**Product**
A floor-standing air conditioner for computer rooms. It is cooled by the building's chilled water, draws room air in low at the front and sends it out of the top.

**Who needs it**
Operators of mid-sized computer rooms that already have a chiller. They need steady temperature and humidity, day and night.

**Performance**
- Cooling: at least 90 kW, with return air at 27 °C and 50% humidity and water at 7 °C, using at most 6 l/s
- Supply air no more than 16 K below return air
- Air volume can be cut by a tenth on site, to suit the ducts
- At least 24 kW of heat to hold temperature while drying
- At least 10 kg/h of added moisture
- No heating without air flow; no condensate in ducts or on the floor

**Limits**
- 2800 mm wide, 1000 mm deep, 2100 mm high
- 850 kg complete, on a raised floor
- Water circuit: 17 bar working pressure
- Supply: 400 V three-phase, 80 A
- The back may stand against a wall. Routine service gets 900 mm in front and 700 mm at each end
- One technician changes filters; any cover over the controls must stay open unaided

**Must fit**
- Flow and return: 54 mm OD copper, brought in low at the left end
- Drain: 3/4 in NPT, near the floor at the left end
- Make-up water: 1/4 in OD copper
- Two ducts of 475 x 411 mm, 980 mm between centres, or one plenum screwed to a 25 mm upstand
- Power: 1-1/4 in conduit from above

**Making**
- 400 a year
- The maker is a sheet-metal and air-handling shop
- No stamping dies made for a single sheet-metal piece; brake and tube bender work with stock tools

# The design

**How much air, and where the coil can lie**

I start with the air. At 14 K of cooling, 5.85 m³/s carries 5.85 × 1.2 × 1.0 × 14 = 98 kW, which leaves something over the 90 kW asked and stays inside the 16 K limit. A coil face of about 2 m² keeps that air below 3 m/s.

A flat coil could reach that area inside the permitted plan, but its condensate would fall against the rising air onto the filters, and a pan under it would block the air. An upright coil drains well. With its filters it is about 330 mm thick, though, and even a 1000 mm cabinet has only some 850 mm between its posts. That leaves about 260 mm for each air passage, in front and behind, or 5.85 / (2.1 × 0.26) = 10.7 m/s in each.

So I lean the coil 30° from upright. The front passage is then widest at the foot, about 440 mm, where all the air enters. The rear one is widest at the head, about 520 mm, where all of it leaves. The filters also slide up and out towards the front, under the electrics. This is as far as the coil can lean in this depth: the filters' top front corner comes within about 2 mm of the front panel's lining.

The face is 2100 x 988 mm, so the air passes at 5.85 / 2.07 = 2.8 m/s. Behind it are six rows of 15.9 mm copper tube at 38 mm pitch, in aluminium fins. The 25 circuits carry 5.3 l/s at 1.3 m/s. I buy the fins as four stacked packs in a stock pattern and have the shop lace in hairpins, expand them and braze the bends. Eight stock 20 x 20 x 4 in filters stand in folded rails in front.

**Keeping the water where it belongs**

Each fin runs unbroken from top to foot, so condensate runs down it and through staggered slots into a stainless pan. The pan falls 0.6° to the left and 1° to the rear. Gutters catch the drip from bends and headers outside the end sheets. The cabinet is under suction, so the drain needs a trap. It lies below the floor plate, which is why the base tubes are 80 mm high.

A two-way valve throttles the water. At 5.3 l/s (84 US gpm) and Cv 46 it costs (84/46)² = 3.3 psi, or 0.23 bar. Both 54 mm stubs point down at the left end, above a sealed opening.

**Moving the air**

Two double-inlet wheels of 386 mm share one shaft and one 7.5 kW motor. Driving them directly at 1450 rpm would take (1450/855)³, about 4.9 times the power. An inverter would solve that, but it adds a device that can stop the whole unit. Two cogged V-belts with an adjustable motor sheave do the same with parts any technician can set: 140 to 165 mm pitch against 280 mm gives 725 to 855 rpm.

The shaft is 35 mm C45 in three pillow blocks. With only the outer two, 1900 mm apart, it would sag about 1.7 mm under itself and two 7 kg wheels. Its whirling speed, √(g/sag), would then be near 730 rpm, inside the working range. The middle bearing removes that, at the price of lining up three seats. The bearings hang on closed tubes from the frame's cross rails, because a 2 mm deck would flex under them.

The scrolls are galvanised sheet, laser cut and rolled, with spun inlet bells. Wheel blades are roll formed to one constant curve and welded into slotted rings. The fan sheave is cast iron, turned and broached.

**Heat, moisture and a safe order of starting**

Three finned elements of 9 kW sit behind the coil. Six 1.6 kW quartz lamps evaporate water from a stainless tray that slides out to the left. A standpipe sets the level and spills into the condensate pan.

The fan contactor pulls in first, and an air-flow switch then permits heaters and lamps. A back-up contactor ahead of the three heater stages still breaks them if one stage welds shut. The lamps have a second contactor in series for the same reason. Power gear and 24 V controls sit in separate steel boxes across the upper front. The power box has its own cover, whose slot passes the disconnect's handle only when it is off.

**A cabinet that opens on every side**

Folded panels that carried the load would have to stay on during service. I therefore weld a frame of 40 mm box tube with 2 mm walls and hang 1.2 mm steel panels on it. Six foot pads of 240 x 40 mm spread the weight: 850 × 9.81 / (6 × 9600) = 0.14 N/mm². That is 1.4 kN a pad if shared evenly; the buyer has yet to confirm that the raised floor bears it.

Laser and brake suit 400 sets a year without dies. They ask for open corners and holes clear of the bends. The grille frame and the door trim are aluminium extrusions, and the two small bezels are moulded ABS.

The upper front panel is a top-hinged door. Two gas springs of 200 N with 100 N friction brakes hold it. At 85° they act on a 119 mm lever: 2 × 300 × 0.119 = 71 N m, against about 20 × 9.81 × 0.3 = 59 N m from the door.

**Order of assembly**

The frame is welded with its floor, boxes and bearing hangers, then coated. The coil is built complete with pan, filter rack and heaters and slid in from the left. Drain, overflow pipe and humidifier hood go in next, and the left rail is then screwed in across the opening. Lamps, tray and motor follow. The deck comes down with its scrolls, then wheels, bearings, shaft and belts go in. Switchgear, wiring, filters, panels and door finish it, and every unit is tested for earthing, leaks, rotation and alarms.

**Check against the brief**

- **Cooling, 90 kW:** I estimate about 100 kW; to be tested.
- **Water, 6 l/s:** met by design at 5.3 l/s; to be confirmed in the cooling test.
- **Supply air, 16 K:** about 14 K at full flow, if all the cooling went into temperature and none into drying, and 14 / 0.9 = 15.6 K with a tenth less air; to be tested on real ducts. At 855 rpm the wheels take all the motor gives, so there is no reserve for a resistant duct, which would need a larger motor and motor sheave.
- **Air volume down a tenth:** met; the sheave cuts speed by 15%.
- **Heat, 24 kW:** met, 27 kW.
- **Moisture, 10 kg/h:** 9.6 kW evaporates at most 9.6 × 3600 / 2550 = 13.6 kg/h; the lamps' losses are to be tested.
- **No heat without air flow:** switch and back-up contactors are in place for heaters and lamps; to be tested on each unit. With only one contactor, a welded one would leave the lamps lit. The coil of their second one is in parallel with that of the heaters' back-up, so both drop out together. But the air-flow switch only signals the control board, whose fault could hold both in; before release it must break both coils directly.
- **No stray condensate:** to be tested. A face speed of 2.8 m/s is high for a wet coil: if drops carry over, an eliminator must be added behind it.
- **Size:** met. It is 2515 mm wide, 1854 mm high with the upstand and 905 mm deep over the display bezel.
- **Mass, 850 kg:** to be weighed. The specification carries my estimate of about 770 kg, with heaters and humidifier.
- **17 bar:** not yet met; to be proof tested once the end caps and the supply header's wall are changed. The branch hole weakens the return header. Brazing softens the copper, and annealed it may carry about 40 N/mm², two thirds of its yield. A 2 mm wall would reach 55 at the hole, so the header has 4 mm, drawn to order. Round the hole the pressure then acts on 1620 mm² and 92 mm² of copper holds it: 1.7 × (1620 / 92 + 0.5) = 31 N/mm². Between the tube holes of the supply header, with its 2 mm wall, it is 1.7 × 52 / (2 × 2) × 38 / 22 = 38 N/mm², which leaves little in hand: a wall a tenth thin gives 42, so it must be 2.5 mm. The flat 2 mm end caps fail on paper, at 0.75 × 1.7 × (29.5 / 2)² = 277 N/mm² on the return header; domed or thicker ones rated for 17 bar must replace them.
- **80 A:** met; 15 + 39 + 14 = 68 A.
- **Front space, 900 mm:** met. The door sweeps about 595 mm and the filters need less.
- **Back against a wall:** met for routine work, except greasing the middle fan bearing; filters, controls, belts, valve and humidifier are reached from the front and the ends. The middle fan bearing needs a rear panel off, so replacing it means moving the unit. It also needs a grease line to one end, which isn't in the model yet.
- **One technician for the filters:** to be tested. Two quarter-turn latches free the middle panel, but it weighs about 16 kg and is 2.5 m wide; if that is too much for one, it must be split.
- **End space, 700 mm:** met for routine work; the 560 mm tray is the longest item. A heater element or the fan shaft comes out to the right and needs about 2.2 m.
- **Door stays open:** met on paper with a fifth in hand, which depends on the brakes; to be tested for wear. Without them the gas gives only 2 × 200 × 0.119 = 48 N m and the door falls, so each spring has a sleeve that locks its rod at full stroke; held at one end only, the long thin door would twist and sag at the other. To shut it, one technician frees the sleeves in turn, and the door must twist a little between the two; to be tested.
- **Connections:** met; 54 mm stubs, 3/4 in NPT drain 46 mm up, 1/4 in feed tube, outlets of 475 x 411 mm at 980 mm centres, 25 mm upstand and 44 mm conduit hole.

One more trade-off is the grille. Its clear area is about 0.78 m², so air enters at 7.5 m/s, which costs some pressure and noise.

design.py (build123d, millimetres) builds the pieces and their assembly, and ends with product, the parts list, where each made piece names the folder of its shop programs. Its other words: bodies: what moves as one, the first standing still; joins: how the copies of a body hold; joints: a tree, each at 0 in the pose drawn; stops: copies that meet at the end of a range; loops: pins that close a linkage; couples: gears, screws, belts and cables; cables: drawn only; order: each copy with the way it comes from, and how far; show: about six seconds of the product at work; yearly: how many are made in a year; spec: the ratings, loads, sizes and flows of such a product; tools: tool points with their payload. Part 1 of 4:

FILE: design.py
"""Upflow chilled water computer room air conditioner: 5.85 m3/s, 400 V, about 100 kW with air at 26.7 C and water at 7.2 C."""
import math

from build123d import *


# ---- Cabinet
WIDTH, DEPTH, HEIGHT, FLANGE = 2515, 889, 1829, 25
THIN, SHEET, DECK_T, BASE_T = 1.2, 1.5, 2, 4  # sheet gauges
BEND_R = 3  # inside the folds of trays and channels
CLEAR, PILOT = 5, 3.2  # holes for the 4.2 sheet metal screws
PANEL, PANEL_FOOT, SEAM = 25.5, 70, 2  # depth, lower edge, gap between panels
PANEL_H = (HEIGHT - PANEL_FOOT - 2 * SEAM) / 3
TIERS = [PANEL_FOOT + PANEL_H / 2 + k * (PANEL_H + SEAM) for k in range(3)]
END_W, END_H = DEPTH - 2 * PANEL - SEAM, HEIGHT - PANEL_FOOT
SERVICE_H = END_H - PANEL_H - SEAM  # the left end comes off above the pipes
LINING, PIPE_LINING = (738, 510, 12), (738, 310, 12)
GASKET, GASKET_IN = (30, 33), 4.5  # width and free height; the frame squeezes it by 26%

# ---- Frame
FX, FY = WIDTH / 2 - PANEL, DEPTH / 2 - PANEL
TUBE, TUBE_WALL, TUBE_R, BASE_H = 40, 2, 3, 80
PAD = (240, TUBE, 6)
POST_X, POST_Y, LONG, SHORT = FX - TUBE / 2, FY - TUBE / 2, 2 * (FX - TUBE), 2 * (FY - TUBE)
BASE_TOP, FRAME_TOP = PAD[2] + BASE_H, HEIGHT - DECK_T
FLOOR_Z = BASE_TOP + THIN
LOW_RAIL, BOX_RAIL, TOP_RAIL = 655, 1256, FRAME_TOP - TUBE / 2
STRUT_L = LOW_RAIL - TUBE / 2 - FLOOR_Z  # under and between the rear rails
SEAM_RAIL = LOW_RAIL + STRUT_L + TUBE
UPPER_STRUT_L = TOP_RAIL - SEAM_RAIL - TUBE
ANGLE, ANGLE_T, ANGLE_L, ANGLE_HOLE, LUG_T = 20, 4, 30, 12.5, 6  # the tapped bracket and lug
CATCH_X, CATCH_HOLES = 1160, ((0, 14), (-17, PILOT), (17, PILOT))  # in the rail under the electrics

# ---- Door and front
AJAR, DOOR_OPEN, DOOR_LIP = 2.5, 85, 10
STILE_L, STILE_T = 560, 3
HINGE_L, LEAF, KNUCKLE, KNUCKLE_L, HINGE_HOLE = 1200, 16, 5.6, 25, 11
HINGE_X, HINGE_HOLES = (-606, 606), (-450, -150, 150, 450)
PIN_Y, PIN_Z = -FY - KNUCKLE / 2, HEIGHT - THIN - KNUCKLE / 2
STAY_X, STAY_LOW, STAY_HIGH, STAY_EYE = 1197, 369, 124, 10  # pivots below the hinge
STAY_OUT, STAY_STROKE, STAY_BODY, STAY_END = 385, 150, 192, 20  # gas spring 8/18
TRIM_H, TRIM_D, TRIM_Z, TRIM_WALL = 75, 12, 1208, 2.5
TRIM_GROOVES, TRIM_GROOVE = (43, 57.5), (6, 4)
DISPLAY_X, DISPLAY_Z, BEZEL = 991, 1590, (286, 138, 16, 14)  # width, height, depth, corner
BEZEL_WINDOWS = [(-60, 21, 136, 58), (46, 21, 60, 58), (106, 21, 44, 58), (0, -39.5, 256, 29)]
BEZEL_BOSSES = [(x, y) for x in (-90, 90) for y in (-61.5, 61.5)] + [(-135.5, -17), (135.5, -17)]
PLATE = (280, 132, 2)
LCD_AT, LCD_VIEW, LCD_HOLES, KEY_Y, KEY_PITCH, TAIL_AT = (-60, 36), (80, 24), (108, 29), 11, 26, (-10, -2)
SWITCH_X, SWITCH_Z, SURROUND = -1117, 1521, (138, 138, 14, 16)
SURROUND_WINDOW = (0, 0, 92, 92)
SURROUND_BOSSES = [(x, y) for x in (-57, 57) for y in (-35, 35)]
MOULD_WALL, MOULD_ROUND, DRAFT = 2, 3, 1.5
LATCH_X, LATCH_DROP, CAM_L, CAM_W, CAM_T = 1170, 17, 38, 18, 4
GRIP = PANEL - ANGLE + ANGLE_T + 0.5  # from the panel's face to the cam, which clears the back of its keeper
GRILLE_W, GRILLE_H, BORDER, PROUD, NECK = 2162, 434, 31, 11, 18  # opening and frame
SLAT, SLATS, SLAT_PITCH, SLAT_Z = (18, 3), 23, 18.5, -3
STIFFENER_T, STIFFENER_W, MULLION = 3, 24, (20, 2)

# ---- Coil, filters and pan
COIL_Y, COIL_Z, LEAN = 164, 245, 30  # lower front edge of the slab, and its lean from upright
COIL_L, CIRCUITS, ROW, FIRST_ROW = 2100, 25, 38, 14  # the stock pattern for 5/8 in tube, 1-1/2 in both ways
COIL_TUBE, COIL_WALL, BEND_TUBE, BEND_WALL = 15.9, 0.7, 18, 1  # water runs at 1.3 m/s; the bends go over the tubes' ends
FIN_T, FIN_PITCH, PACKS = 0.15, 2.1, 4  # 12 fins an inch, in four packs
COIL_H, COIL_D = (CIRCUITS + 1) * ROW, 2 * FIRST_ROW + 5 * ROW
LEVELS = [(k + 0.5) * ROW for k in range(CIRCUITS)]
ROWS = [FIRST_ROW + k * ROW for k in range(6)]
SPAN = ROW * math.sqrt(2)  # a circuit zigzags between two levels, which eases its bends
COIL_HOLES = [(row, up + k % 2 * ROW) for k, row in enumerate(ROWS) for up in LEVELS]
TURN_X, TAIL_X, BEND_LEG, SOCKET = 1065, -1068, 27, 12  # where the hairpins turn and where their short legs end
PIPE, RETURN_D, PIPE_WALL, RETURN_WALL, PIPE_R, WRAP = 54, 67, 2, 4, 110, 3  # 2-1/8 in OD copper water connections, 2-5/8 in return header, thicker for its branch hole
SUPPLY_X, RETURN_X, RISER_Y, OUTLET_Y, STUB_Z, VALVE_Z, LOOP = -1096, -1158, 335, 185, 530, 1090, 1210
HEADER_END, BARE, VALVE_SOCKET, STROKE, VENT_HOLE = 15, 100, 70, 20, 8.1  # the stubs' ends stay bare for the torch
PIPE_OPENING, OPENING_Y, OPENING_Z, PIPE_SEAL = (273, 66), 232, 475, (45, 292, 12)  # the site's pipes come in through the left end
FILTER, FILTER_PLAY, LANES, LANE, FILTER_GAP, RAIL_L = (495, 95.25, 495), 2.75, 4, 500, 15, 880  # 20 x 20 x 4 in, which is 3-3/4 in deep
RAIL_W = FILTER[1] + FILTER_PLAY + 2 * THIN
FILTER_MID = -FILTER_GAP - (FILTER[1] + FILTER_PLAY) / 2
BEAM, BEAMS = (60, 25), (160, 740)  # their webs lie along the air
LIP, CASING_TOP, CASING_D, LOBE = 20, 1235, 235, (292, 650)  # a lobe of the end sheets carries the reheat
DRIP_SLOT, DRIP_PITCH, DRIP_ROWS = (130, 5), 190, (-1.5, -10.5)  # staggered, between the fins and the filters
PAN_X, PAN_FRONT, PAN_BACK, PAN_LOW, PAN_RIM, PAN_FALL, PAN_TILT = 1200, 60, 375, 136, 183, 0.6, 1  # degrees of fall to the left and to the rear
GUTTER, GUTTER_Y, GUTTER_Z, GUTTER_FALL = (143, 444), -148, 191, 1.2  # under the bends and headers, in front of the pan
DRAIN_X, DRAIN_Y, TRAP, TRAP_WALL, TRAP_R, DRAIN_NOTCH = -1150, 350, 22, 1, 33, (28, 54)
TRAP_LOW, TRAP_HIGH, TRAP_END = 16, 72, 46  # 75 of head against the fans' suction, and 36 of seal
HEATER_W, HEATER_LEGS, HEATER_SLOT, HEATER_LEVELS, TERMINAL_COVER = 262, 40, 23, (710, 780, 850), (48, 254, 56)

# ---- Blowers and drive
FAN_Z, BLOWER_X, BEARING_X = 1530, (-490, 490), (-950, 0, 950)
SCROLL_W, OUTLET_BACK, OUTLET_D = 473, 355, 411  # duct flanges 475 x 411
OUTLET_TOP, OUTLET_FRONT = HEIGHT + FLANGE - FAN_Z, OUTLET_BACK - OUTLET_D
SCROLL = [(OUTLET_FRONT, OUTLET_TOP), (OUTLET_FRONT, 208), (-255, 155), (-255, -305), (OUTLET_BACK, -305), (OUTLET_BACK, OUTLET_TOP)]
SCROLL_RADII = [25, 235, 275, 330]
BELL_T, BELL_THROAT, BELL_R, BELL_RIM, BELL_DEEP = 1, 155, 20, 192, 36
WHEEL_W, WHEEL_D, RING_BORE, BLADES, BLADE_T = 381, 386, 310, 42, 0.8
BLADE, BLADE_R = [(160, -3), (178, -12), (188.5, 6)], 18
SHAFT_D, SHAFT_PLAY, SHAFT_FROM, SHAFT_TO, SHAFT_LEAD = 35, 0.04, -975, 1090, (0.45, 4)  # a ground taper leads each end into hubs and bearings
KEY, KEY_PROUD, KEYWAY_DEEP = (10, 8, 50), 3, 3.3  # DIN 6885
HUB_D, HUB_L, SPIGOT_D, SPIGOT_L, SET_SCREW = 68, 55, 60, 5, 12
BEARING_H, BEARING_BOLTS, BEARING_FOOT, GRUB_X = 47.6, 127, 18, 18.4  # UCP207
HANGER_Y, SHELF_T = 130, 10
HANGER_L = FRAME_TOP - TUBE - FAN_Z + BEARING_H
FAN_PITCH, MOTOR_PITCH, CENTRES = 280, 165, 569  # for BX 1800 belts; 855 rpm, at which the wheels take all that the motor gives
SHEAVE_X, SHEAVE_HUB, SHEAVE_W, GROOVES, GROOVE_DEEP = 1015, 25, 44, (37.5, 56.5), 15
BELT_W, BELT_H, BELT_UP, BELT_FLANK = 17, 11, 4.2, math.tan(math.radians(18))  # as it lies bent in the grooves
FLANKS = {FAN_PITCH: math.tan(math.radians(19)), MOTOR_PITCH: math.tan(math.radians(17))}  # ISO 4183: 38 and 34 degrees
MOTOR_X, MOTOR_H, MOTOR_D, MOTOR_FOOT, FOOT_EDGE = 1010, 132, 38, 16, 125  # IEC 132M
JACK_L, JACK_GAP, MOTOR_UP, MOTOR_DOWN, MOTOR_SLOT = 100, 45, 36, 45, 11  # screws lift it to fit the belts, and push it down to tension them
MOTOR_HOLES = [(x, y) for x in (-89, -267) for y in (-108, 108)]
MOTOR_Y = FY - TUBE - MOTOR_H
MOTOR_Z = FAN_Z - math.sqrt(CENTRES**2 - MOTOR_Y**2)

# ---- Infrared humidifier
HUMIDIFIER_AT, HOOD, SKIRT, ARM_L = (-740, 200, 840), (480, 220, 190), 70, 240
TRAY, TRAY_Z, TRAY_LIFT, WATER = (560, 190, 70), 15, 12, 35  # the tray is lifted off the overflow pipe and drawn out to the left
FLOAT_AT = (-235, 50)  # 15 over the standpipe's weir and 20 under the rim
LAMPS, LAMP, LAMP_PITCH, LAMP_Z, BLOCK, NOZZLE_AT = 6, (10, 503), 28, 152, (180, 44, 16), (80, 113)
STANDPIPE, STANDPIPE_BORE, STANDPIPE_AT, SEAT, SEAT_L, SPIGOT = 24, 13, (-256, 58), 20, 20, (19.8, 16)
O_RING, O_GROOVE, SEAT_LEAD = (16, 2), (16.8, 2.6), (0.7, 2)  # squeezed by 20%; a taper leads it into the seat
OVERFLOW, OVERFLOW_X, OVERFLOW_R = 28, -1145, 56
FEED_TUBE = (6.35, 0.8)  # 1/4 in OD copper

# ---- Electrics
BOX_D, BOX_H, CONTROL_W = 130, TOP_RAIL - BOX_RAIL - TUBE, 490
BOXES_W = LONG - 4  # 2 clear of each post
POWER_W = BOXES_W - CONTROL_W
CONTROL_X, POWER_X, BOX_Z = POWER_W / 2, -CONTROL_W / 2, BOX_RAIL + (TUBE + BOX_H) / 2
COVER, GROMMET, ENTRY, WELL = (POWER_W, 545, 9), 25, 44, 76  # 1-1/4 in conduit comes down a well in the deck to the power box
SPARE_HOLES = {PILOT: [(110, -55), (30, -80), (-90, -115), (115, -110), (105, -117), (165, -120), (115, -165), (25, -175), (50, -200), (105, -200), (70, -210), (125, -210)],
               CLEAR: [(140, -120), (215, -120), (140, -220), (180, -235)],
               6: [(143, 193), (228, 193), (143, 150), (228, 150), (137, 125), (137, 90), (200, 90)]}  # in the control box, for options
SPARE_SLOTS = [(-55, -95), (215, -95)]
BOARD_T, STANDOFF, FOOT_T = 1.6, 12, 2
CONTROL_BOARD, FUSE_BOARD, ALARM_BOARD = (200, 286), (125, 65), (103, 52)
CONTROL_HOLES = [(x, y) for x in (-93, 93) for y in (-136, 0, 136)] + [(-19, -118), (43, -118), (-41, 136), (93, -72)]
FUSE_HOLES = [(x, y) for x in (-57.5, 57.5) for y in (-27.5, 27.5)]
ALARM_HOLES = [(x, y) for x in (-46.5, 46.5) for y in (-21, 21)]
DISCONNECT, FUSE_HOLDER, CONTACTOR, OVERLOAD = (100, 130, 95), (80, 96, 70), (54, 84, 90), (46, 60, 76)
BACK_UP, CONTROL_FUSES = (72, 84, 100), (36, 80, 70)
TRANSFORMER, EARTH_BAR, SENSOR, CUT_OUT = (96, 84, 100), (64, 36, 14), (50, 70, 28), (19, 22, 20)
AIR_SWITCH, LOW_PORT, HIGH_PORT, RESET_BOX, TIE_R = (87, 87, 32), 0, -20, (56, 102, 48), 14
MAIN_WIRE = 6  # 10 mm2, to the reheat and from the earth bar to the frame
RIBBON_LOOP = 100  # the display's ribbon hangs so far under its plug while the door is shut
PLUG_PITCH = 2.54  # the boards' plugs: x and y of pin 1, pins, direction of the row
CONTROL_PLUGS = {"supply": (90, 40, 2, -90), "sensor": (90, 22, 4, -90), "valve": (90, -16, 3, -90), "fill": (90, -34, 2, -90), "alarm": (90, -50, 4, -90),
                 "coils": (42, -134, 10, 0), "spare": (6, -134, 6, 0), "switches": (-76, -134, 12, 0), "display": (-35, 108, 10, 0)}
REMOTE_STOP = (-68, 136)
FUSE_PLUGS = {"in": (8, -26, 2, 0), "out": (34, -26, 4, 0)}
ALARM_PLUGS = {"in": (-22, -18, 4, 0), "reset": (-2, -18, 2, 0), "remote": (12, -18, 3, 0)}

SIDES, X, Y, Z = (-1, 1), Vector(1, 0, 0), Vector(0, 1, 0), Vector(0, 0, 1)


# ======== Places
def facing(at, way, x=None):
    return Plane(at, x_dir=x, z_dir=way).location


def seen_from(place, others):
    return [place.inverse() * other for other in others]


def lean(across, up):
    """y and z of a point of the slab, from its lower front edge."""
    return tuple(Vector(across, up).rotate(Axis.Z, LEAN))[:2]


def bracket_at(at, out, back):
    """The tapped leg points along out, the other along back."""
    return facing(at, back, out.cross(back))


def lugs(places, size):
    """The two screws in the foot of each device."""
    return [place * Pos(0, s * (size[1] / 2 + 9), FOOT_T) for place in places for s in SIDES]


HALVES = [Rot(0, 0, 0), Rot(0, 0, 180)]
POSTS = [turn * Pos(s * POST_X, -POST_Y, (PAD[2] + FRAME_TOP) / 2) for turn in HALVES for s in SIDES]
BASE_RAILS = [Pos(0, s * POST_Y, BASE_TOP - BASE_H / 2) for s in SIDES]
SILL_X = COIL_L / 2 + 18
SILLS = [Pos(x, 0, BASE_TOP - BASE_H / 2) * Rot(0, 0, 90) for x in (-SILL_X, SILL_X, -POST_X, POST_X)]
PADS = [Pos(k * (FX - PAD[0] / 2), s * POST_Y, PAD[2] / 2) for s in SIDES for k in (-1, 0, 1)]
TOP_RAILS = [turn * Pos(0, -POST_Y, TOP_RAIL) for turn in HALVES]
END_RAILS = [Pos(s * POST_X, 0, TOP_RAIL) * Rot(0, 0, 90) for s in SIDES]
PLAIN_RAILS = [Pos(0, -POST_Y, LOW_RAIL), Pos(0, POST_Y, SEAM_RAIL)]
FRONT_RAIL, REAR_RAIL = Pos(0, -POST_Y, BOX_RAIL), Pos(0, POST_Y, LOW_RAIL)
CATCHES = [(facing((s * CATCH_X + x, -FY, BOX_RAIL), -Y), d) for s in SIDES for x, d in CATCH_HOLES]
LEFT_RAIL = facing((-FX, SHEET / 2, LOW_RAIL), X, Y)  # it is screwed in after the coil
RAIL_SCREWS = [LEFT_RAIL * facing((s * (SHORT - 3 * SHEET) / 2, z, TUBE / 2), -s * X) for s in SIDES for z in (-8, 8)]
ARM_X = [HUMIDIFIER_AT[0] + s * (HOOD[0] + TUBE) / 2 for s in SIDES]
ARMS = [Pos(x, FY - TUBE - ARM_L / 2, HUMIDIFIER_AT[2] - TUBE / 2) * Rot(0, 0, 90) for x in ARM_X]
STRUTS = [Pos(x, POST_Y, LOW_RAIL + (TUBE + STRUT_L) / 2) for x in (*ARM_X, 0)] + [Pos(0, POST_Y, FLOOR_Z + STRUT_L / 2)]
UPPER_STRUTS = [Pos(x, POST_Y, (SEAM_RAIL + TOP_RAIL) / 2) for x in BEARING_X]
CROSS_RAILS = [facing((x, 0, TOP_RAIL), X, Y) for x in BEARING_X]
HANGERS = [facing((x, s * HANGER_Y, FRAME_TOP - TUBE - HANGER_L / 2), X, Z) for x in BEARING_X for s in SIDES]
FLOOR, DECK = Pos(0, 0, BASE_TOP), Pos(0, 0, FRAME_TOP)
DECK_SCREWS = [Pos(550 * k, s * POST_Y, HEIGHT) for s in SIDES for k in range(-2, 3)] + [Pos(s * POST_X, 0, HEIGHT) for s in SIDES]

LOWER, MIDDLE, SHUT = [facing((0, -DEPTH / 2, z), -Y, X) for z in TIERS]
REARS = [facing((0, DEPTH / 2, z), Y, -X) for z in TIERS]
END = facing((WIDTH / 2, 0, PANEL_FOOT + END_H / 2), X, Y)
PIPE_PANEL, SERVICE = [facing((-WIDTH / 2, 0, z), -X, -Y) for z in (TIERS[0], HEIGHT - SERVICE_H / 2)]
LININGS = [at * Pos(k * (LINING[0] + 1), 0, -THIN - LINING[2]) for at in REARS + [MIDDLE] for k in (-1, 0, 1)]
LININGS += [at * Pos(0, k * (LINING[1] + 1), -THIN - LINING[2]) for at, rows in ((END, (-1, 0, 1)), (SERVICE, (-0.5, 0.5))) for k in rows]
SEATS = [PANEL_FOOT - SEAM] + [z + PANEL_H / 2 - THIN for z in TIERS]  # a peg, then the top of each tier
HOOKS = [(Vector(s * POST_X, face * FY, SEATS[k]), face * Y, k) for k in range(4) for face in SIDES for s in SIDES if face > 0 or k < 2]
HOOKS += [(Vector(face * FX, s * POST_Y, SEATS[k]), face * X, k) for k in (0, 1, 3) for face in SIDES for s in SIDES if face < 0 or k != 1]
LUGS = [bracket_at(at, out, -Z) for at, out, _ in HOOKS]
PANEL_SCREWS = [Pos(at + out * ANGLE_HOLE + Z * (THIN if k else 0)) for at, out, k in HOOKS]
LATCHES = [MIDDLE * Pos(s * LATCH_X, PANEL_H / 2 - LATCH_DROP) * Rot(0, 0, 90 - 90 * s) for s in SIDES]
GRILLE_RAILS = [LOWER * turn * Pos(0, GRILLE_H / 2) for turn in HALVES]
GRILLE_STILES = [LOWER * turn * Rot(0, 0, 90) * Pos(0, GRILLE_W / 2) for turn in HALVES]
STIFFENERS = [LOWER * Pos(k * (GRILLE_W - STIFFENER_T) / 6, 0, SLAT_Z) for k in range(-3, 4)]
SLAT_Y = [(k - SLATS // 2) * SLAT_PITCH for k in range(SLATS)]
GRILLE_SCREWS = [rail * facing((x, BORDER / 2, -THIN), -Z) for rail in GRILLE_RAILS for x in (-1020, -340, 340, 1020)]

SWING = Pos(0, PIN_Y, PIN_Z) * Rot(-AJAR, 0, 0) * Pos(0, -PIN_Y, -PIN_Z)
DOOR = SWING * SHUT
TRIM = DOOR * Pos(0, TRIM_Z - TIERS[2])
DISPLAY, SWITCH = DOOR * Pos(DISPLAY_X, DISPLAY_Z - TIERS[2]), DOOR * Pos(SWITCH_X, SWITCH_Z - TIERS[2])
TRIM_SCREWS = [TRIM * facing((290 * k, sum(TRIM_GROOVES) / 2, -THIN), -Z) for k in range(-4, 5)]
BEZEL_SCREWS, SURROUND_SCREWS = [[at * facing((*p, -THIN), -Z) for p in bosses] for at, bosses in ((DISPLAY, BEZEL_BOSSES), (SWITCH, SURROUND_BOSSES))]
LCD_POSTS = [DISPLAY * Pos(*LCD_AT, PLATE[2]) * p * Rot(180, 0, 0) for p in GridLocations(*LCD_HOLES, 2, 2)]
LCD = DISPLAY * Pos(*LCD_AT, PLATE[2] - STANDOFF)
HINGES = [Pos(x, PIN_Y, PIN_Z) for x in HINGE_X]
HINGE_SCREWS = [at * facing((x, KNUCKLE / 2 - THIN, -HINGE_HOLE), -Y) for at in HINGES for x in HINGE_HOLES]
DOOR_SCREWS = [SWING * at * Pos(x, -HINGE_HOLE, KNUCKLE / 2 + THIN) for at in HINGES for x in HINGE_HOLES]
STAY_FEET = [bracket_at((s * STAY_X, -FY, PIN_Z - STAY_LOW), -Y, s * X) for s in SIDES]
STILE_X = STAY_X + 2 * ANGLE_T + STAY_EYE
STAY_HEADS = [SWING * bracket_at((s * STILE_X, THIN - DEPTH / 2, PIN_Z - STAY_HIGH), Y, -s * X) for s in SIDES]
STILES = [SWING * bracket_at((s * (STILE_X + ANGLE), THIN - DEPTH / 2, TIERS[2]), Y, -s * X) for s in SIDES]
PIVOTS = [at * Pos(0, ANGLE_HOLE, ANGLE_T) for at in STAY_FEET + STAY_HEADS]
PIVOT_NUTS = [at * facing((0, 0, -ANGLE_T), -Z) for at in PIVOTS]
EYES = [(at * Pos(0, 0, STAY_EYE / 2)).position for at in PIVOTS]
STAYS = [facing(EYES[k], EYES[k + 2] - EYES[k], X) for k in (0, 1)]
STAY_L = (EYES[2] - EYES[0]).length

COIL = Pos(0, COIL_Y, COIL_Z)
SLAB = COIL * Rot(LEAN, 0, 0)  # y with the air, z up the slope
END_SHEETS = [COIL * Pos(s * COIL_L / 2, 0) for s in SIDES]
FIN_PACKS = [SLAB * Pos(COIL_L * ((n + 0.5) / PACKS - 0.5), 0) for n in range(PACKS)]
FILTER_BEAMS = [SLAB * Pos(0, FILTER_MID - (RAIL_W + BEAM[0]) / 2, up) for up in BEAMS]
LANE_X = [(k - (LANES - 1) / 2) * LANE for k in range(LANES)]
FILTER_RAILS = [SLAB * Pos(x, FILTER_MID, RAIL_L / 2) * turn * Pos(-LANE / 2, 0) for x in LANE_X for turn in HALVES]

FILLERS = [SLAB * Pos(0, -FILTER_GAP, FILTER[2]) * turn * Pos(LANES * LANE / 2, 0) for turn in (Rot(0, 0, 0), Rot(0, 180, 0))]
FILTERS = [SLAB * Pos(x, FILTER_MID - FILTER_PLAY / 2, (k + 0.5) * FILTER[2]) for k in (0, 1) for x in LANE_X]
PAN_SLOPE = Pos(-PAN_X, PAN_BACK, PAN_LOW) * Rot(0, -PAN_FALL, 0)  # from the lowest corner
DRAIN = PAN_SLOPE * Rot(-PAN_TILT, 0, 0) * Pos(DRAIN_X + PAN_X, DRAIN_Y - PAN_BACK, THIN)
PAN_ENDS = [facing((s * PAN_X, (PAN_FRONT + PAN_BACK) / 2, (FLOOR_Z + PAN_RIM) / 2), s * X, Y) for s in SIDES]
GUTTERS = [Pos(0, GUTTER_Y, GUTTER_Z) * Rot(-GUTTER_FALL, 0, 0) * turn * Pos(COIL_L / 2 + SHEET, 0) for turn in HALVES[::-1]]
GUTTER_SCREWS = [at * facing((THIN, s * 150, 35), X) for at in GUTTERS for s in SIDES]
TRAP_DIP = Vector(0, DRAIN_Y, TRAP_LOW + TRAP_R - TRAP_R * math.tan(math.radians(135 / 2)))  # the corners of the trap's centre line
TRAP_CREST = TRAP_DIP + Vector(0, -1, 1) * (TRAP_HIGH + 4 - TRAP_DIP.Z)
DRAIN_OUT = facing((-FX - 0.5, TRAP_CREST.Y - 110, TRAP_END), X)
TAB_POINTS = [(a, -12) for a in (-60, 130)] + [(a, COIL_H + 13) for a in (70, 150)]
TAB_POINTS += [(FILTER_MID - (RAIL_W + BEAM[0]) / 2 + s * 15, up + 15) for up in BEAMS for s in SIDES]
CASING_SCREWS = [SLAB * facing((s * (COIL_L / 2 + SHEET), *p), s * X) for s in SIDES for p in TAB_POINTS]
COIL_SCREWS = [Pos(s * SILL_X, y, FLOOR_Z + SHEET) for s in SIDES for y in (-300, -20)]
COIL_SCREWS += [facing((s * POST_X, TUBE - FY + SHEET, z), Y) for s in SIDES for z in (300, 1150)]
SUPPLY, RETURN, VALVE = COIL * Pos(SUPPLY_X, 0), SLAB * Pos(RETURN_X, ROWS[0]), Pos(RETURN_X, RISER_Y, VALVE_Z)
SUPPLY_CAP = SLAB * facing((SUPPLY_X, ROWS[-1], -HEADER_END), -Z)
RETURN_CAPS = [RETURN * facing((0, 0, COIL_H / 2 + s * (COIL_H / 2 + HEADER_END)), s * Z) for s in SIDES]
LOOP_FRONT, LOOP_BACK = Vector(0, *lean(ROWS[-1], LOOP)), Vector(RETURN_X - SUPPLY_X, RISER_Y - COIL_Y, lean(ROWS[-1], LOOP)[1])
SUPPLY_TAPS = [facing((PIPE / 2, *lean(ROWS[-1], up + ROW)), X) for up in LEVELS]
RETURN_TAPS, BRANCH = [facing((RETURN_D / 2, 0, up), X) for up in LEVELS], facing((0, RETURN_D / 2, COIL_H / 2), Y)
STUB = Pos(RETURN_X, RISER_Y, STUB_Z)
CLIP_SCREW = facing((RETURN_X, FY - TUBE + TUBE_WALL, LOW_RAIL), Y)
CLIP_HOLES = [(CLIP_SCREW * Pos(0, 0, TUBE - TUBE_WALL), 15), (CLIP_SCREW, 9)]  # its head passes the rail's outer wall
PIPE_SEALS = [Pos(THIN + PIPE_SEAL[2] / 2 - WIDTH / 2, OPENING_Y, OPENING_Z) * Rot(0, s * 90, 0) for s in SIDES]
SEAL_NOTCHES = [(y - OPENING_Y, d / 2) for y, d in ((OUTLET_Y, PIPE - 2), ((OUTLET_Y + RISER_Y) / 2, 6), (RISER_Y, PIPE - 2))]  # return, humidifier feed, supply
VENTS = [SUPPLY * Pos((LOOP_FRONT + LOOP_BACK) / 2 + Z * PIPE / 2)]
VENTS += [RETURN * facing((0, s * RETURN_D / 2, COIL_H / 2 + s * (COIL_H / 2 - ROW)), s * Y) for s in SIDES]  # the lowest drains the coil
HEATERS = [SLAB * facing((-COIL_L / 2, HEATER_W, up), X, Z) for up in HEATER_LEVELS]
ELEMENT_SUPPORTS = [SLAB * Pos(s * COIL_L / 6, 0) for s in SIDES]
GLANDS = [at * Pos(s * HEATER_LEGS / 2, 0, -SHEET) * Rot(180, 0, 0) for at in HEATERS for s in SIDES]
TERMINALS = SLAB * facing((-COIL_L / 2 - SHEET, HEATER_W, HEATER_LEVELS[1] + 20), -X, -Y)
TERMINAL_SCREWS = [TERMINALS * Pos(0, s * (TERMINAL_COVER[1] / 2 + 10), THIN) for s in SIDES]
HEATER_HOLE = SLAB * facing((-COIL_L / 2, HEATER_W, HEATER_LEVELS[-1] + 55), X)
SENSOR_AT = facing((COIL_L / 2, -250, 400), -X, -Y)

FAN = facing((0, 0, FAN_Z), X, Z)  # z along the shaft, x toward its keys
BLOWERS = [Pos(x, 0, FAN_Z) for x in BLOWER_X]
WHEELS = [FAN * Pos(0, 0, x) for x in BLOWER_X]
BELLS = [at * facing((s * (SCROLL_W / 2 + THIN), 0, 0), s * X) for at in BLOWERS for s in SIDES]
CLEATS = [Pos(x, OUTLET_BACK - OUTLET_D / 2, FRAME_TOP) * turn * Pos(SCROLL_W / 2 + THIN, 0) for x in BLOWER_X for turn in HALVES]
CLEAT_SCREWS = [at * Pos(15, s * 150, DECK_T) for at in CLEATS for s in SIDES]
BEARINGS = [Pos(x, 0, FAN_Z - BEARING_H) for x in BEARING_X]
BEARING_SEATS = [at * Pos(0, s * BEARING_BOLTS / 2, BEARING_FOOT) for at in BEARINGS for s in SIDES]
KEY_X = [x + HUB_L / 2 - SPIGOT_L for x in BLOWER_X] + [SHEAVE_X + 30]
KEYWAYS = [(x + 30, KEY[2] + 60) for x in KEY_X[:2]] + [(KEY_X[2], KEY[2])]  # middle and length
GRUBS = [Rot(0, 0, turn) * facing(((SHAFT_D - SHAFT_PLAY) / 2 + 6, 0, GRUB_X), X) for turn in (-60, 60)]
GRUB_SCREWS = [FAN * Pos(0, 0, x) * at for x in BEARING_X for at in GRUBS]
MOTOR = Pos(MOTOR_X, FY - TUBE, MOTOR_Z) * Rot(90, 0, 0)
FAN_SHEAVE, MOTOR_SHEAVE = FAN * Pos(0, 0, SHEAVE_X), facing((SHEAVE_X, MOTOR_Y, MOTOR_Z), X, -Y)
SET_SCREWS = [at * facing((bore / 2 + KEY_PROUD + SET_SCREW, 0, z), X) for at, bore, z in
              [(w, SHAFT_D, HUB_L / 2) for w in WHEELS] + [(FAN_SHEAVE, SHAFT_D, SHEAVE_HUB / 2), (MOTOR_SHEAVE, MOTOR_D, SHEAVE_HUB / 2)]]
BELTS = [facing((SHEAVE_X + z, MOTOR_Y, MOTOR_Z), X, (0, -MOTOR_Y, FAN_Z - MOTOR_Z)) for z in GROOVES]
MOTOR_BASE = Pos(MOTOR_X + (MOTOR_HOLES[0][0] + MOTOR_HOLES[2][0]) / 2, FY - TUBE, (LOW_RAIL + SEAM_RAIL) / 2)
MOTOR_SEATS = [MOTOR * facing((*p, -BASE_T), -Z, X) for p in MOTOR_HOLES]
MOTOR_NUTS = [at * facing((0, 0, -BASE_T - MOTOR_FOOT), -Z) for at in MOTOR_SEATS]
JACKS = [MOTOR * facing((x, s * FOOT_EDGE, ANGLE_HOLE), s * Y) for s in SIDES for x, _ in MOTOR_HOLES[::2]]
BRACKETS = STAY_FEET + [bracket_at((s * POST_X, -FY - ANGLE, SEATS[2]), Y, -Z) for s in SIDES]  # these carry the middle panel and keep its latches
BRACKETS += [bracket_at((at * Pos(0, 0, JACK_GAP)).position + Y * ANGLE_HOLE, -Y, at.z_axis.direction) for at in JACKS]

HUMIDIFIER = Pos(HUMIDIFIER_AT)
CHEEKS = [HUMIDIFIER * turn * Pos(HOOD[0] / 2, 0) for turn in HALVES]
BLOCKS = [at * facing((SHEET, 0, LAMP_Z), X, Y) for at in CHEEKS]
LAMP_Y = [(k - (LAMPS - 1) / 2) * LAMP_PITCH for k in range(LAMPS)]
BLOCK_SCREWS = [at * Pos(s * 2 * LAMP_PITCH, 12, BLOCK[2]) for at in BLOCKS for s in SIDES]
BLOCK_NUTS = [at * facing((0, 0, -BLOCK[2] - SHEET), -Z) for at in BLOCK_SCREWS]
NOZZLE = CHEEKS[1] * facing((SHEET, -NOZZLE_AT[0], NOZZLE_AT[1]), X, -Z)
TRAY_AT = HUMIDIFIER * Pos((HOOD[0] - TRAY[0]) / 2, 0, TRAY_Z)
TRAY_ENDS = [TRAY_AT * facing((s * TRAY[0] / 2, 0, TRAY[2] / 2), s * X, Y) for s in SIDES]
FLOAT, WEIR = TRAY_AT * facing((FLOAT_AT[0], THIN - TRAY[1] / 2, FLOAT_AT[1]), Y, -X), TRAY_AT * Pos(*STANDPIPE_AT, THIN)
FLOAT_NUT, FEED = FLOAT * facing((0, 0, -THIN), -Z), Pos((NOZZLE * Pos(0, 0, 38)).position)
OVERFLOW_AT, OVERFLOW_CLIP = WEIR * Pos(0, 0, 7 - SEAT_L), Pos(WEIR.position.X, WEIR.position.Y, HUMIDIFIER_AT[2] - TUBE / 2)
HUMIDIFIER_SCREWS = [at * Pos(TUBE / 2, s * 45, SHEET) for at in CHEEKS for s in SIDES] + [OVERFLOW_CLIP * facing((OVERFLOW / 2, 28, 0), -X)]
CUT_OUTS = [SLAB * facing((COIL_L / 2, HEATER_W, HEATER_LEVELS[-1] + 70), -X, Y),  # above the elements
            HUMIDIFIER * facing((-150, 0, TRAY_Z - SHEET), -Z, X)]  # under the tray
CUT_OUT_NUTS = lugs(CUT_OUTS[1:], CUT_OUT)

POWER_BOX, CONTROL_BOX = [facing((x, BOX_D - FY, BOX_Z), -Y, X) for x in (POWER_X, CONTROL_X)]
POWER, CONTROL = POWER_BOX * Pos(0, 0, SHEET), CONTROL_BOX * Pos(0, 0, SHEET)
COVER_AT = POWER_BOX * Pos(0, 0, BOX_D)
COVER_SCREWS = [COVER_AT * Pos(x, s * (COVER[1] / 2 - 10), THIN) for x in (-900, 0, 900) for s in SIDES]
DISCONNECT_AT = POWER * Pos(SWITCH_X - POWER_X, SWITCH_Z - BOX_Z)
FUSE_HOLDERS = [POWER * Pos(x, 130) for x in (-560, -200, 300)]  # humidifier, reheat, fan
CONTACTORS = [POWER * Pos(p) for p in ((-560, 0), (-290, -125), (-200, -125), (-110, -125), (300, -20), (-560, -125))]  # the last backs up the lamps' first
BACK_UP_AT, CONTROL_FUSES_AT = POWER * Pos(-200, 0), POWER * Pos(500, 130)  # the back-up breaks all three reheat stages
OVERLOAD_AT, TRANSFORMER_AT, EARTH_AT = POWER * Pos(300, -150), POWER * Pos(650, 60), POWER * Pos(-740, -150)
AIR_SWITCHES = [CONTROL * Pos(-170, y) * Rot(0, 0, -45) for y in (-40, -146)]
RESET_AT = CONTROL * Pos(175, -33) * Rot(0, 0, 90)
BOARDS = [CONTROL_BOX * Pos(*p, STANDOFF) for p in ((-5, 87), (-178, 92), (188, 55))]
BOARD_POSTS = [at * Pos(*p, -STANDOFF) for at, holes in zip(BOARDS, (CONTROL_HOLES, FUSE_HOLES, ALARM_HOLES)) for p in holes]
POWER_SCREWS = (lugs([DISCONNECT_AT], DISCONNECT) + lugs(FUSE_HOLDERS, FUSE_HOLDER) + lugs(CONTACTORS, CONTACTOR) + lugs([BACK_UP_AT], BACK_UP)
                + lugs([CONTROL_FUSES_AT], CONTROL_FUSES) + lugs([OVERLOAD_AT], OVERLOAD) + lugs([TRANSFORMER_AT], TRANSFORMER) + lugs([EARTH_AT], EARTH_BAR))
CONTROL_SCREWS = lugs(AIR_SWITCHES, AIR_SWITCH) + lugs([RESET_AT], RESET_BOX)
SENSOR_SCREWS = lugs([SENSOR_AT], SENSOR) + lugs(CUT_OUTS[:1], CUT_OUT)
LOAD_HOLES = [POWER * Pos(x, -215) for x in (-560, -200, 380)]  # humidifier, reheat, fan
BACK_HOLES = [CONTROL * Pos(127, 232), CONTROL * Pos(-106, -134)]
FLOOR_HOLES = [CONTROL * facing((x, SHEET - BOX_H / 2, 45), Y) for x in (-100, 205)]
WALL_HOLE, SENSOR_HOLE = CONTROL * facing((SHEET - CONTROL_W / 2, -228, 45), X), facing((COIL_L / 2 + SHEET, -334, 520), X)
GROMMETS = [SENSOR_HOLE, HEATER_HOLE] + LOAD_HOLES + BACK_HOLES + FLOOR_HOLES
ENTRY_AT = Pos(SWITCH_X, 85 - FY, FRAME_TOP - TUBE)
EARTH_STUDS = [POWER_BOX * Pos(-660, -150), CONTROL_BOX * Pos(160, 150), SLAB * facing((-COIL_L / 2 - SHEET, HEATER_W, 960), X)]
EARTH_WELDS = [STILES[1] * facing((220, STILE_T, ANGLE_HOLE), Y), CHEEKS[1] * facing((SHEET, 70, NOZZLE_AT[1]), X), facing((FX - TUBE, -POST_Y, 1100), -X)]
PANEL_STUD = MIDDLE * facing((1135, PANEL_H / 2, ANGLE_HOLE - PANEL), -Y, X)  # in the top flange, under the trim
EARTH_SEATS = [at * Pos(0, 0, SHEET) for at in EARTH_STUDS] + [at * Pos(0, 0, 1) for at in EARTH_WELDS] + [PANEL_STUD * Pos(0, 0, THIN)]
TRUNK_Y, TRUNK_Z, TIE_X = BOX_D - FY + TIE_R + 4, LOAD_HOLES[0].position.Z, BEARING_X[2] - 25
TIES = [facing((x, BOX_D - FY, TRUNK_Z + 4), Y, X) for x in (-TIE_X, -600, -200, 250, 600)]
TIES += [CONTROL * facing((SHEET - CONTROL_W / 2, y, 70), X, Y) for y in (30, -47, -118, -171)] + [CONTROL * facing((105, SHEET - BOX_H / 2, 45), Y, X)]
# The harness crosses high over the reheat from tie to tie, and is tied again behind the lamps' hood
REAR_Y, REAR_Z, HOOD_Z = FY - TUBE - TIE_R - 4, 1295, 1070
TIES += [facing((TIE_X, BOX_D - FY, TRUNK_Z + 4), Y, X)] + [facing((x, FY - TUBE, REAR_Z), -Y, Z) for x in BEARING_X[::2]]
TIES += [facing((x, FY - TUBE, HOOD_Z + 4), -Y, X) for x in ARM_X]


# ======== Features that recur
def strip(points, t, radius=None):
    """Section of folded sheet; the metal lies to the left of the points."""
    p = [Vector(*q) for q in points]
    n = [(b - a).normalized().rotate(Axis.Z, 90) for a, b in zip(p, p[1:])]
    with BuildSketch() as section:
        with BuildLine():
            FilletPolyline([q + (a + b) * t / 2 / (1 + a.dot(b)) for q, a, b in zip(p, n[:1] + n, n + n[-1:])], radius=radius or 1.5 * t)
        trace(line_width=t)
    return section.sketch


def folded(plane, points, t, length, radius=None):
    with BuildPart() as part:
        with BuildSketch(plane):
            add(strip(points, t, radius))
        extrude(amount=length / 2, both=True)
    return part.part


def channel(plane, width, depth, t, length):
    points = [(-width / 2, depth), (-width / 2, 0), (width / 2, 0), (width / 2, depth)]
    return folded(plane, points if depth > 0 else points[::-1], t, length, max(BEND_R, t) + t / 2)


def between_folds(length, t):
    return length - 2 * BEND_R - 3 * t


def tray(w, h, depth, t):
    """Four flanges with open corners; the outer face lies on z = 0."""
    return channel(Plane.XZ, w, depth, t, between_folds(h, t)) + channel(Plane.YZ, h, depth, t, between_folds(w, t))


def pierced(part, *holes, deep=7):
    """The part with holes under screws: (their places in the part, diameter), ..."""
    with BuildPart() as done:
        add(part)
        for places, d in holes:
            with Locations(*places):
                Hole(d / 2, deep)
    return done.part


def slab(w, h, t, *holes):
    with BuildPart() as part:
        Box(w, h, t, align=(Align.CENTER, Align.CENTER, Align.MIN))
        for points, d in holes:
            with Locations(*points):
                Hole(d / 2)
    return part.part


def turned(*profile):
    with BuildPart() as part:
        with BuildSketch(Plane.XZ):
            Polygon(*profile, align=None)
        revolve(axis=Axis.Z)
    return part.part


def ring(d, bore, low, high):
    return turned((bore / 2, low), (d / 2, low), (d / 2, high), (bore / 2, high))


def hexagon(flats, low, high, bore=0):
    with BuildPart() as part:
        with BuildSketch(Plane.XY.offset(low)):
            RegularPolygon(flats / 2, 6, major_radius=False)
        extrude(amount=high - low)
        if bore:
            Hole(bore / 2)
    return part.part


def tube_along(path, d, wall):
    with BuildPart() as part:
        with BuildSketch(Plane(path @ 0, z_dir=path % 0)):
            Circle(d / 2)
            Circle(d / 2 - wall, mode=Mode.SUBTRACT)
        sweep(path=path)
    return part.part


def u_path(first, second, span):
    """Two legs along -z from a half circle on z = 0."""
    with BuildLine() as path:
        Line((0, 0, -first), (0, 0, 0))
        ThreePointArc((0, 0, 0), (span / 2, 0, span / 2), (span, 0, 0))
        Line((span, 0, 0), (span, 0, -second))
    return path.wire()


def bent_path(points, radius):
    with BuildLine() as path:
        FilletPolyline(points, radius=radius)
    return path.wire()


# ======== Frame
def box_tube(h, length, plane=Plane.YZ):
    with BuildPart() as tube:
        with BuildSketch(plane):
            RectangleRounded(TUBE, h, TUBE_R)
            offset(amount=-TUBE_WALL, mode=Mode.SUBTRACT)
        extrude(amount=length / 2, both=True)
    return tube.part


def make_post():
    return pierced(box_tube(TUBE, FRAME_TOP - PAD[2], Plane.XY), (seen_from(POSTS[0], COIL_SCREWS + RAIL_SCREWS), PILOT))


def make_base_rail():
    return box_tube(BASE_H, LONG)


def make_sill():
    return pierced(box_tube(BASE_H, SHORT), (seen_from(SILLS[0], COIL_SCREWS), PILOT))


def make_drain_sill():
    with BuildPart() as sill:
        add(box_tube(BASE_H, SHORT))
        with Locations((DRAIN_OUT.position.Y, 0, -BASE_H / 2)):
            Box(DRAIN_NOTCH[0], TUBE, 2 * DRAIN_NOTCH[1], mode=Mode.SUBTRACT)  # the trap comes up into it
    return sill.part


def make_plain_rail():
    return box_tube(TUBE, LONG)

def make_front_rail():
    return pierced(box_tube(TUBE, LONG), (seen_from(FRONT_RAIL, COVER_SCREWS), PILOT), *[(seen_from(FRONT_RAIL, [at]), d) for at, d in CATCHES])


def make_rear_rail():
    return pierced(box_tube(TUBE, LONG), *[(seen_from(REAR_RAIL, [at]), d) for at, d in CLIP_HOLES])

def make_top_rail():
    return pierced(box_tube(TUBE, LONG), (seen_from(TOP_RAILS[0], DECK_SCREWS + HINGE_SCREWS + COVER_SCREWS), PILOT))


def make_end_rail():
    return pierced(box_tube(TUBE, SHORT), (seen_from(END_RAILS[0], DECK_SCREWS), PILOT))


def make_left_rail():
    return pierced(tray(SHORT - SHEET, TUBE, 30, SHEET), (seen_from(LEFT_RAIL, RAIL_SCREWS), CLEAR))


def make_strut():
    return box_tube(TUBE, STRUT_L, Plane.XY)


def make_upper_strut():
    return box_tube(TUBE, UPPER_STRUT_L, Plane.XY)


def make_cross_rail():
    return box_tube(BASE_H, SHORT)


def make_bearing_hanger():
    return box_tube(BASE_H, HANGER_L)


def make_bearing_shelf():
    return slab(BASE_H, 2 * HANGER_Y + TUBE, SHELF_T, ([(0, s * BEARING_BOLTS / 2) for s in SIDES], 15.5))


def make_humidifier_arm():
    return pierced(box_tube(TUBE, ARM_L), (seen_from(ARMS[0], HUMIDIFIER_SCREWS), PILOT))


def make_foot_pad():
    with BuildPart() as pad:
        Box(*PAD)
    return pad.part


def angle_bar(t, length):
    with BuildPart() as bar:
        with BuildSketch(Plane.YZ):
            Rectangle(ANGLE, t, align=Align.MIN)
            Rectangle(t, ANGLE, align=Align.MIN)
        extrude(amount=length / 2, both=True)
    return bar.part


def make_bracket():
    return pierced(angle_bar(ANGLE_T, ANGLE_L), ([Pos(0, ANGLE_HOLE)], 6))  # M6


def make_panel_lug():
    return pierced(Pos(0, ANGLE / 2) * slab(ANGLE_L, ANGLE, LUG_T), ([Pos(0, ANGLE_HOLE)], 6))  # M6


def make_floor():
    with BuildPart() as floor:
        with BuildSketch():
            Rectangle(2 * FX - 4, SHORT - 2)
            Rectangle(LONG - 2, 2 * FY - 4)
            with Locations((DRAIN_X, DRAIN_Y)):
                Circle(TRAP / 2 + 2, mode=Mode.SUBTRACT)
        extrude(amount=THIN)
    return pierced(floor.part, (seen_from(FLOOR, COIL_SCREWS), CLEAR + 1))


def make_motor_base():
    with BuildPart() as base:
        add(channel(Plane.XY, 300, TUBE - 4, BASE_T, SEAM_RAIL - LOW_RAIL - TUBE))
        with BuildSketch(Plane.XZ):
            with Locations(*[(at.position.X, at.position.Z + (MOTOR_UP - MOTOR_DOWN) / 2) for at in seen_from(MOTOR_BASE, MOTOR_SEATS)]):
                SlotCenterToCenter(MOTOR_UP + MOTOR_DOWN, MOTOR_SLOT, rotation=90)
        extrude(amount=-BASE_T, mode=Mode.SUBTRACT)
    return base.part


# ======== Panels
def panel(w, h, screwed=True):
    """It hangs on two lugs; the holes below drop over the heads of the screws under it."""
    with BuildPart() as sheet:
        add(tray(w, h, 0.5 - PANEL, THIN))
        for x in [s * (POST_X if w == WIDTH else POST_Y) for s in SIDES]:
            with Locations(facing((x, -h / 2, ANGLE_HOLE - PANEL), -Y)):
                Hole(6.5 if screwed else 7.5, THIN)
            if screwed:
                with Locations(facing((x, h / 2, ANGLE_HOLE - PANEL), Y)):
                    Hole(3.75, THIN)
    return sheet.part


def make_rear_panel():
    return panel(WIDTH, PANEL_H)


def make_end_panel():
    return panel(END_W, END_H)


def make_service_panel():
    return panel(END_W, SERVICE_H)


def make_pipe_panel():
    with BuildPart() as sheet:
        add(panel(END_W, PANEL_H))
        with BuildSketch():
            with Locations((-OPENING_Y, OPENING_Z - TIERS[0])):
                RectangleRounded(*PIPE_OPENING, 6)
        extrude(amount=-THIN, mode=Mode.SUBTRACT)
    return sheet.part


def make_middle_panel():
    with BuildPart() as sheet:
        add(panel(WIDTH, PANEL_H, screwed=False))
        with BuildSketch():
            with Locations(*seen_from(MIDDLE, LATCHES)):
                Circle(8.1)
                with GridLocations(0, 16.2, 1, 2):
                    Rectangle(16, 2, mode=Mode.SUBTRACT)  # flats stop the barrel turning
        extrude(amount=-THIN, mode=Mode.SUBTRACT)
    return pierced(sheet.part, (seen_from(MIDDLE, [PANEL_STUD]), CLEAR))


def make_lower_panel():
    with BuildPart() as sheet:
        add(panel(WIDTH, PANEL_H))
        Box(GRILLE_W + 6, GRILLE_H + 6, 2 * THIN, mode=Mode.SUBTRACT)
    return pierced(sheet.part, (seen_from(LOWER, GRILLE_SCREWS), CLEAR))


def make_door():
    top = PANEL_H / 2
    with BuildPart() as door:
        add(channel(Plane.XZ, WIDTH, -PANEL, THIN, between_folds(PANEL_H, THIN)))
        add(folded(Plane.YZ, [(top, 6 - PANEL), (top, 0), (-top, 0), (-top, -PANEL), (DOOR_LIP - top, -PANEL)], THIN, between_folds(WIDTH, THIN), BEND_R + THIN / 2))
        with BuildSketch():
            with Locations(*seen_from(DOOR, [DISPLAY * Pos(0, 5)])):
                RectangleRounded(256, 100, 3)
            with Locations(*seen_from(DOOR, [SWITCH])):
                RectangleRounded(96, 96, 6)
        extrude(amount=-THIN, mode=Mode.SUBTRACT)
    return pierced(door.part, (seen_from(DOOR, TRIM_SCREWS + DOOR_SCREWS), CLEAR), (seen_from(DOOR, BEZEL_SCREWS + SURROUND_SCREWS), 4), deep=2)


def make_door_stile():
    return angle_bar(STILE_T, STILE_L)


# ======== Trim, grille and display
def trim_section():
    """Up the door, then out from it. The lower lip is the door's grip and hides the latches."""
    half, floor, under, top = TRIM_GROOVE[0] / 2, TRIM_D - TRIM_GROOVE[1], TRIM_D - TRIM_WALL, TRIM_H - TRIM_WALL
    front, web, (low, high) = [(0, 4), (0, TRIM_D - 1), (1, TRIM_D)], floor - TRIM_WALL, TRIM_GROOVES
    for y in TRIM_GROOVES:
        front += [(y - half, TRIM_D), (y - half, floor), (y + half, floor), (y + half, TRIM_D)]
    above, below = high + half + TRIM_WALL, low - half - TRIM_WALL
    rib = [(high - half, web), (high - half, 0), (low + half, 0), (low + half, web)]  # it takes the screws
    return front + [(TRIM_H - 2, TRIM_D), (TRIM_H, TRIM_D - 2), (TRIM_H, 0), (top, 0), (top, under), (above, under), (above, web),
                    *rib, (below, web), (below, under), (TRIM_WALL, under), (TRIM_WALL, 4)]


def border_section():
    """Outward from the grille's opening, then out from the panel."""
    outline = [(0, -NECK), (2, -NECK), (2, 0), (BORDER, 0), (BORDER, PROUD - 4), (BORDER - 4, PROUD), (0, PROUD)]
    return outline, [(2, 2), (BORDER - 2, 2), (BORDER - 2, PROUD - 5), (BORDER - 5, PROUD - 2), (2, PROUD - 2)]


def extrusion(length, outline, *hollows):
    with BuildPart() as bar:
        with BuildSketch(Plane.YZ):
            Polygon(*outline, align=None)
            for hollow in hollows:
                Polygon(*hollow, align=None, mode=Mode.SUBTRACT)
        extrude(amount=length / 2, both=True)
    return bar.part


def border(opening):
    with BuildPart() as bar:
        add(extrusion(opening + 2 * BORDER, *border_section()))
        for s in SIDES:
            split(bisect_by=Plane((s * opening / 2, 0), z_dir=(-s, 1, 0)))  # mitre
    return bar.part


def make_trim():
    return pierced(extrusion(WIDTH, trim_section()), (seen_from(TRIM, TRIM_SCREWS), PILOT), deep=TRIM_D - 1.5)


def make_grille_rail():
    return pierced(border(GRILLE_W), (seen_from(GRILLE_RAILS[0], GRILLE_SCREWS), PILOT))


def make_grille_stile():
    return border(GRILLE_H)


def make_grille_blade():
    with BuildPart() as blade:
        with BuildSketch(Plane.YZ):
            RectangleRounded(SLAT[1], SLAT[0], 1)
        extrude(amount=GRILLE_W / 2 - 0.5, both=True)
    return blade.part


def make_stiffener():
    with BuildPart() as bar:
        with BuildSketch(Plane.YZ):
            Rectangle(GRILLE_H, STIFFENER_W)
            with Locations(*[(y, 0) for y in SLAT_Y]):
                Rectangle(SLAT[1] + 0.1, SLAT[0] + 0.1, mode=Mode.SUBTRACT)
        extrude(amount=STIFFENER_T / 2, both=True)
    return bar.part


def make_mullion():
    return slab(MULLION[0], GRILLE_H, MULLION[1])


def drafted(x, y, w, h, corner, low, high, draft):
    with BuildPart() as block:
        with BuildSketch(Plane.XY.offset(low)):
            with Locations((x, y)):
                RectangleRounded(w, h, corner)
        extrude(amount=high - low, taper=draft)
    return block.part


def bezel_outside(size, windows, seat):
    w, h, depth, corner = size
    with BuildPart() as solid:
        add(drafted(0, 0, w, h, corner, 0, depth, DRAFT))
        for window in windows:
            add(drafted(*window, 3, seat, depth, -DRAFT), mode=Mode.SUBTRACT)
        fillet(solid.edges().group_by(Axis.Z)[-1], MOULD_ROUND)
    return solid.part


def bezel(size, windows, bosses, seat):
    """A hollow frame; its window walls and bosses stand on a plate of thickness seat."""
    w, h, depth, corner = size
    roof, both = depth - MOULD_WALL, 2 * MOULD_WALL
    with BuildPart() as hollow:
        add(drafted(0, 0, w - both, h - both, corner - MOULD_WALL, 0, roof, DRAFT))
        for x, y, ww, wh in windows:
            add(drafted(x, y, ww + both, wh + both, 3 + MOULD_WALL, seat, roof, -DRAFT), mode=Mode.SUBTRACT)
        fillet(hollow.edges().group_by(Axis.Z)[-1], MOULD_ROUND - MOULD_WALL)
        with Locations(*[(*p, seat) for p in bosses]):
            add(turned((1.4, 0), (3.1, 0), (3.3, roof - seat), (1.25, roof - seat)), mode=Mode.SUBTRACT)
    return bezel_outside(size, windows, seat) - hollow.part


def make_display_bezel():
    return bezel(BEZEL, BEZEL_WINDOWS, BEZEL_BOSSES, PLATE[2])


def make_switch_surround():
    return bezel(SURROUND, [SURROUND_WINDOW], SURROUND_BOSSES, 0)


def make_display_plate():
    with BuildPart() as plate:
        with BuildSketch():
            RectangleRounded(*PLATE[:2], BEZEL[3] - 3)
            with Locations(*BEZEL_BOSSES):
                Circle(2, mode=Mode.SUBTRACT)
            with Locations(TAIL_AT):
                SlotOverall(20, 4, mode=Mode.SUBTRACT)  # for the keypad's tail
            with Locations(LCD_AT):
                RectangleRounded(*LCD_VIEW, 1, mode=Mode.SUBTRACT)
                with GridLocations(*LCD_HOLES, 2, 2):
                    Circle(2.1, mode=Mode.SUBTRACT)
        extrude(amount=PLATE[2])
    return plate.part


def make_latch_cam():
    with BuildPart() as cam:
        with BuildSketch():
            with Locations((CAM_L / 2 - CAM_W / 4, 0)):
                SlotOverall(CAM_L + CAM_W / 2, CAM_W)
            Rectangle(6.2, 6.2, mode=Mode.SUBTRACT)
        extrude(amount=-CAM_T)
    return cam.part


# ======== Coil
def hairpin_path(end_x=TAIL_X):
    return u_path(TURN_X - end_x, TURN_X - TAIL_X, SPAN)


SUPPLY_END, RETURN_END = SUPPLY_X + PIPE / 2 - 6, RETURN_X + RETURN_D / 2 - 6  # the long legs reach into their headers


def return_bend_path():
    return u_path(BEND_LEG, BEND_LEG, SPAN)


def supply_path():
    return bent_path([(0, *lean(ROWS[-1], -HEADER_END)), LOOP_FRONT, LOOP_BACK, (LOOP_BACK.X, LOOP_BACK.Y, VALVE_Z + VALVE_SOCKET - COIL_Z)], PIPE_R)
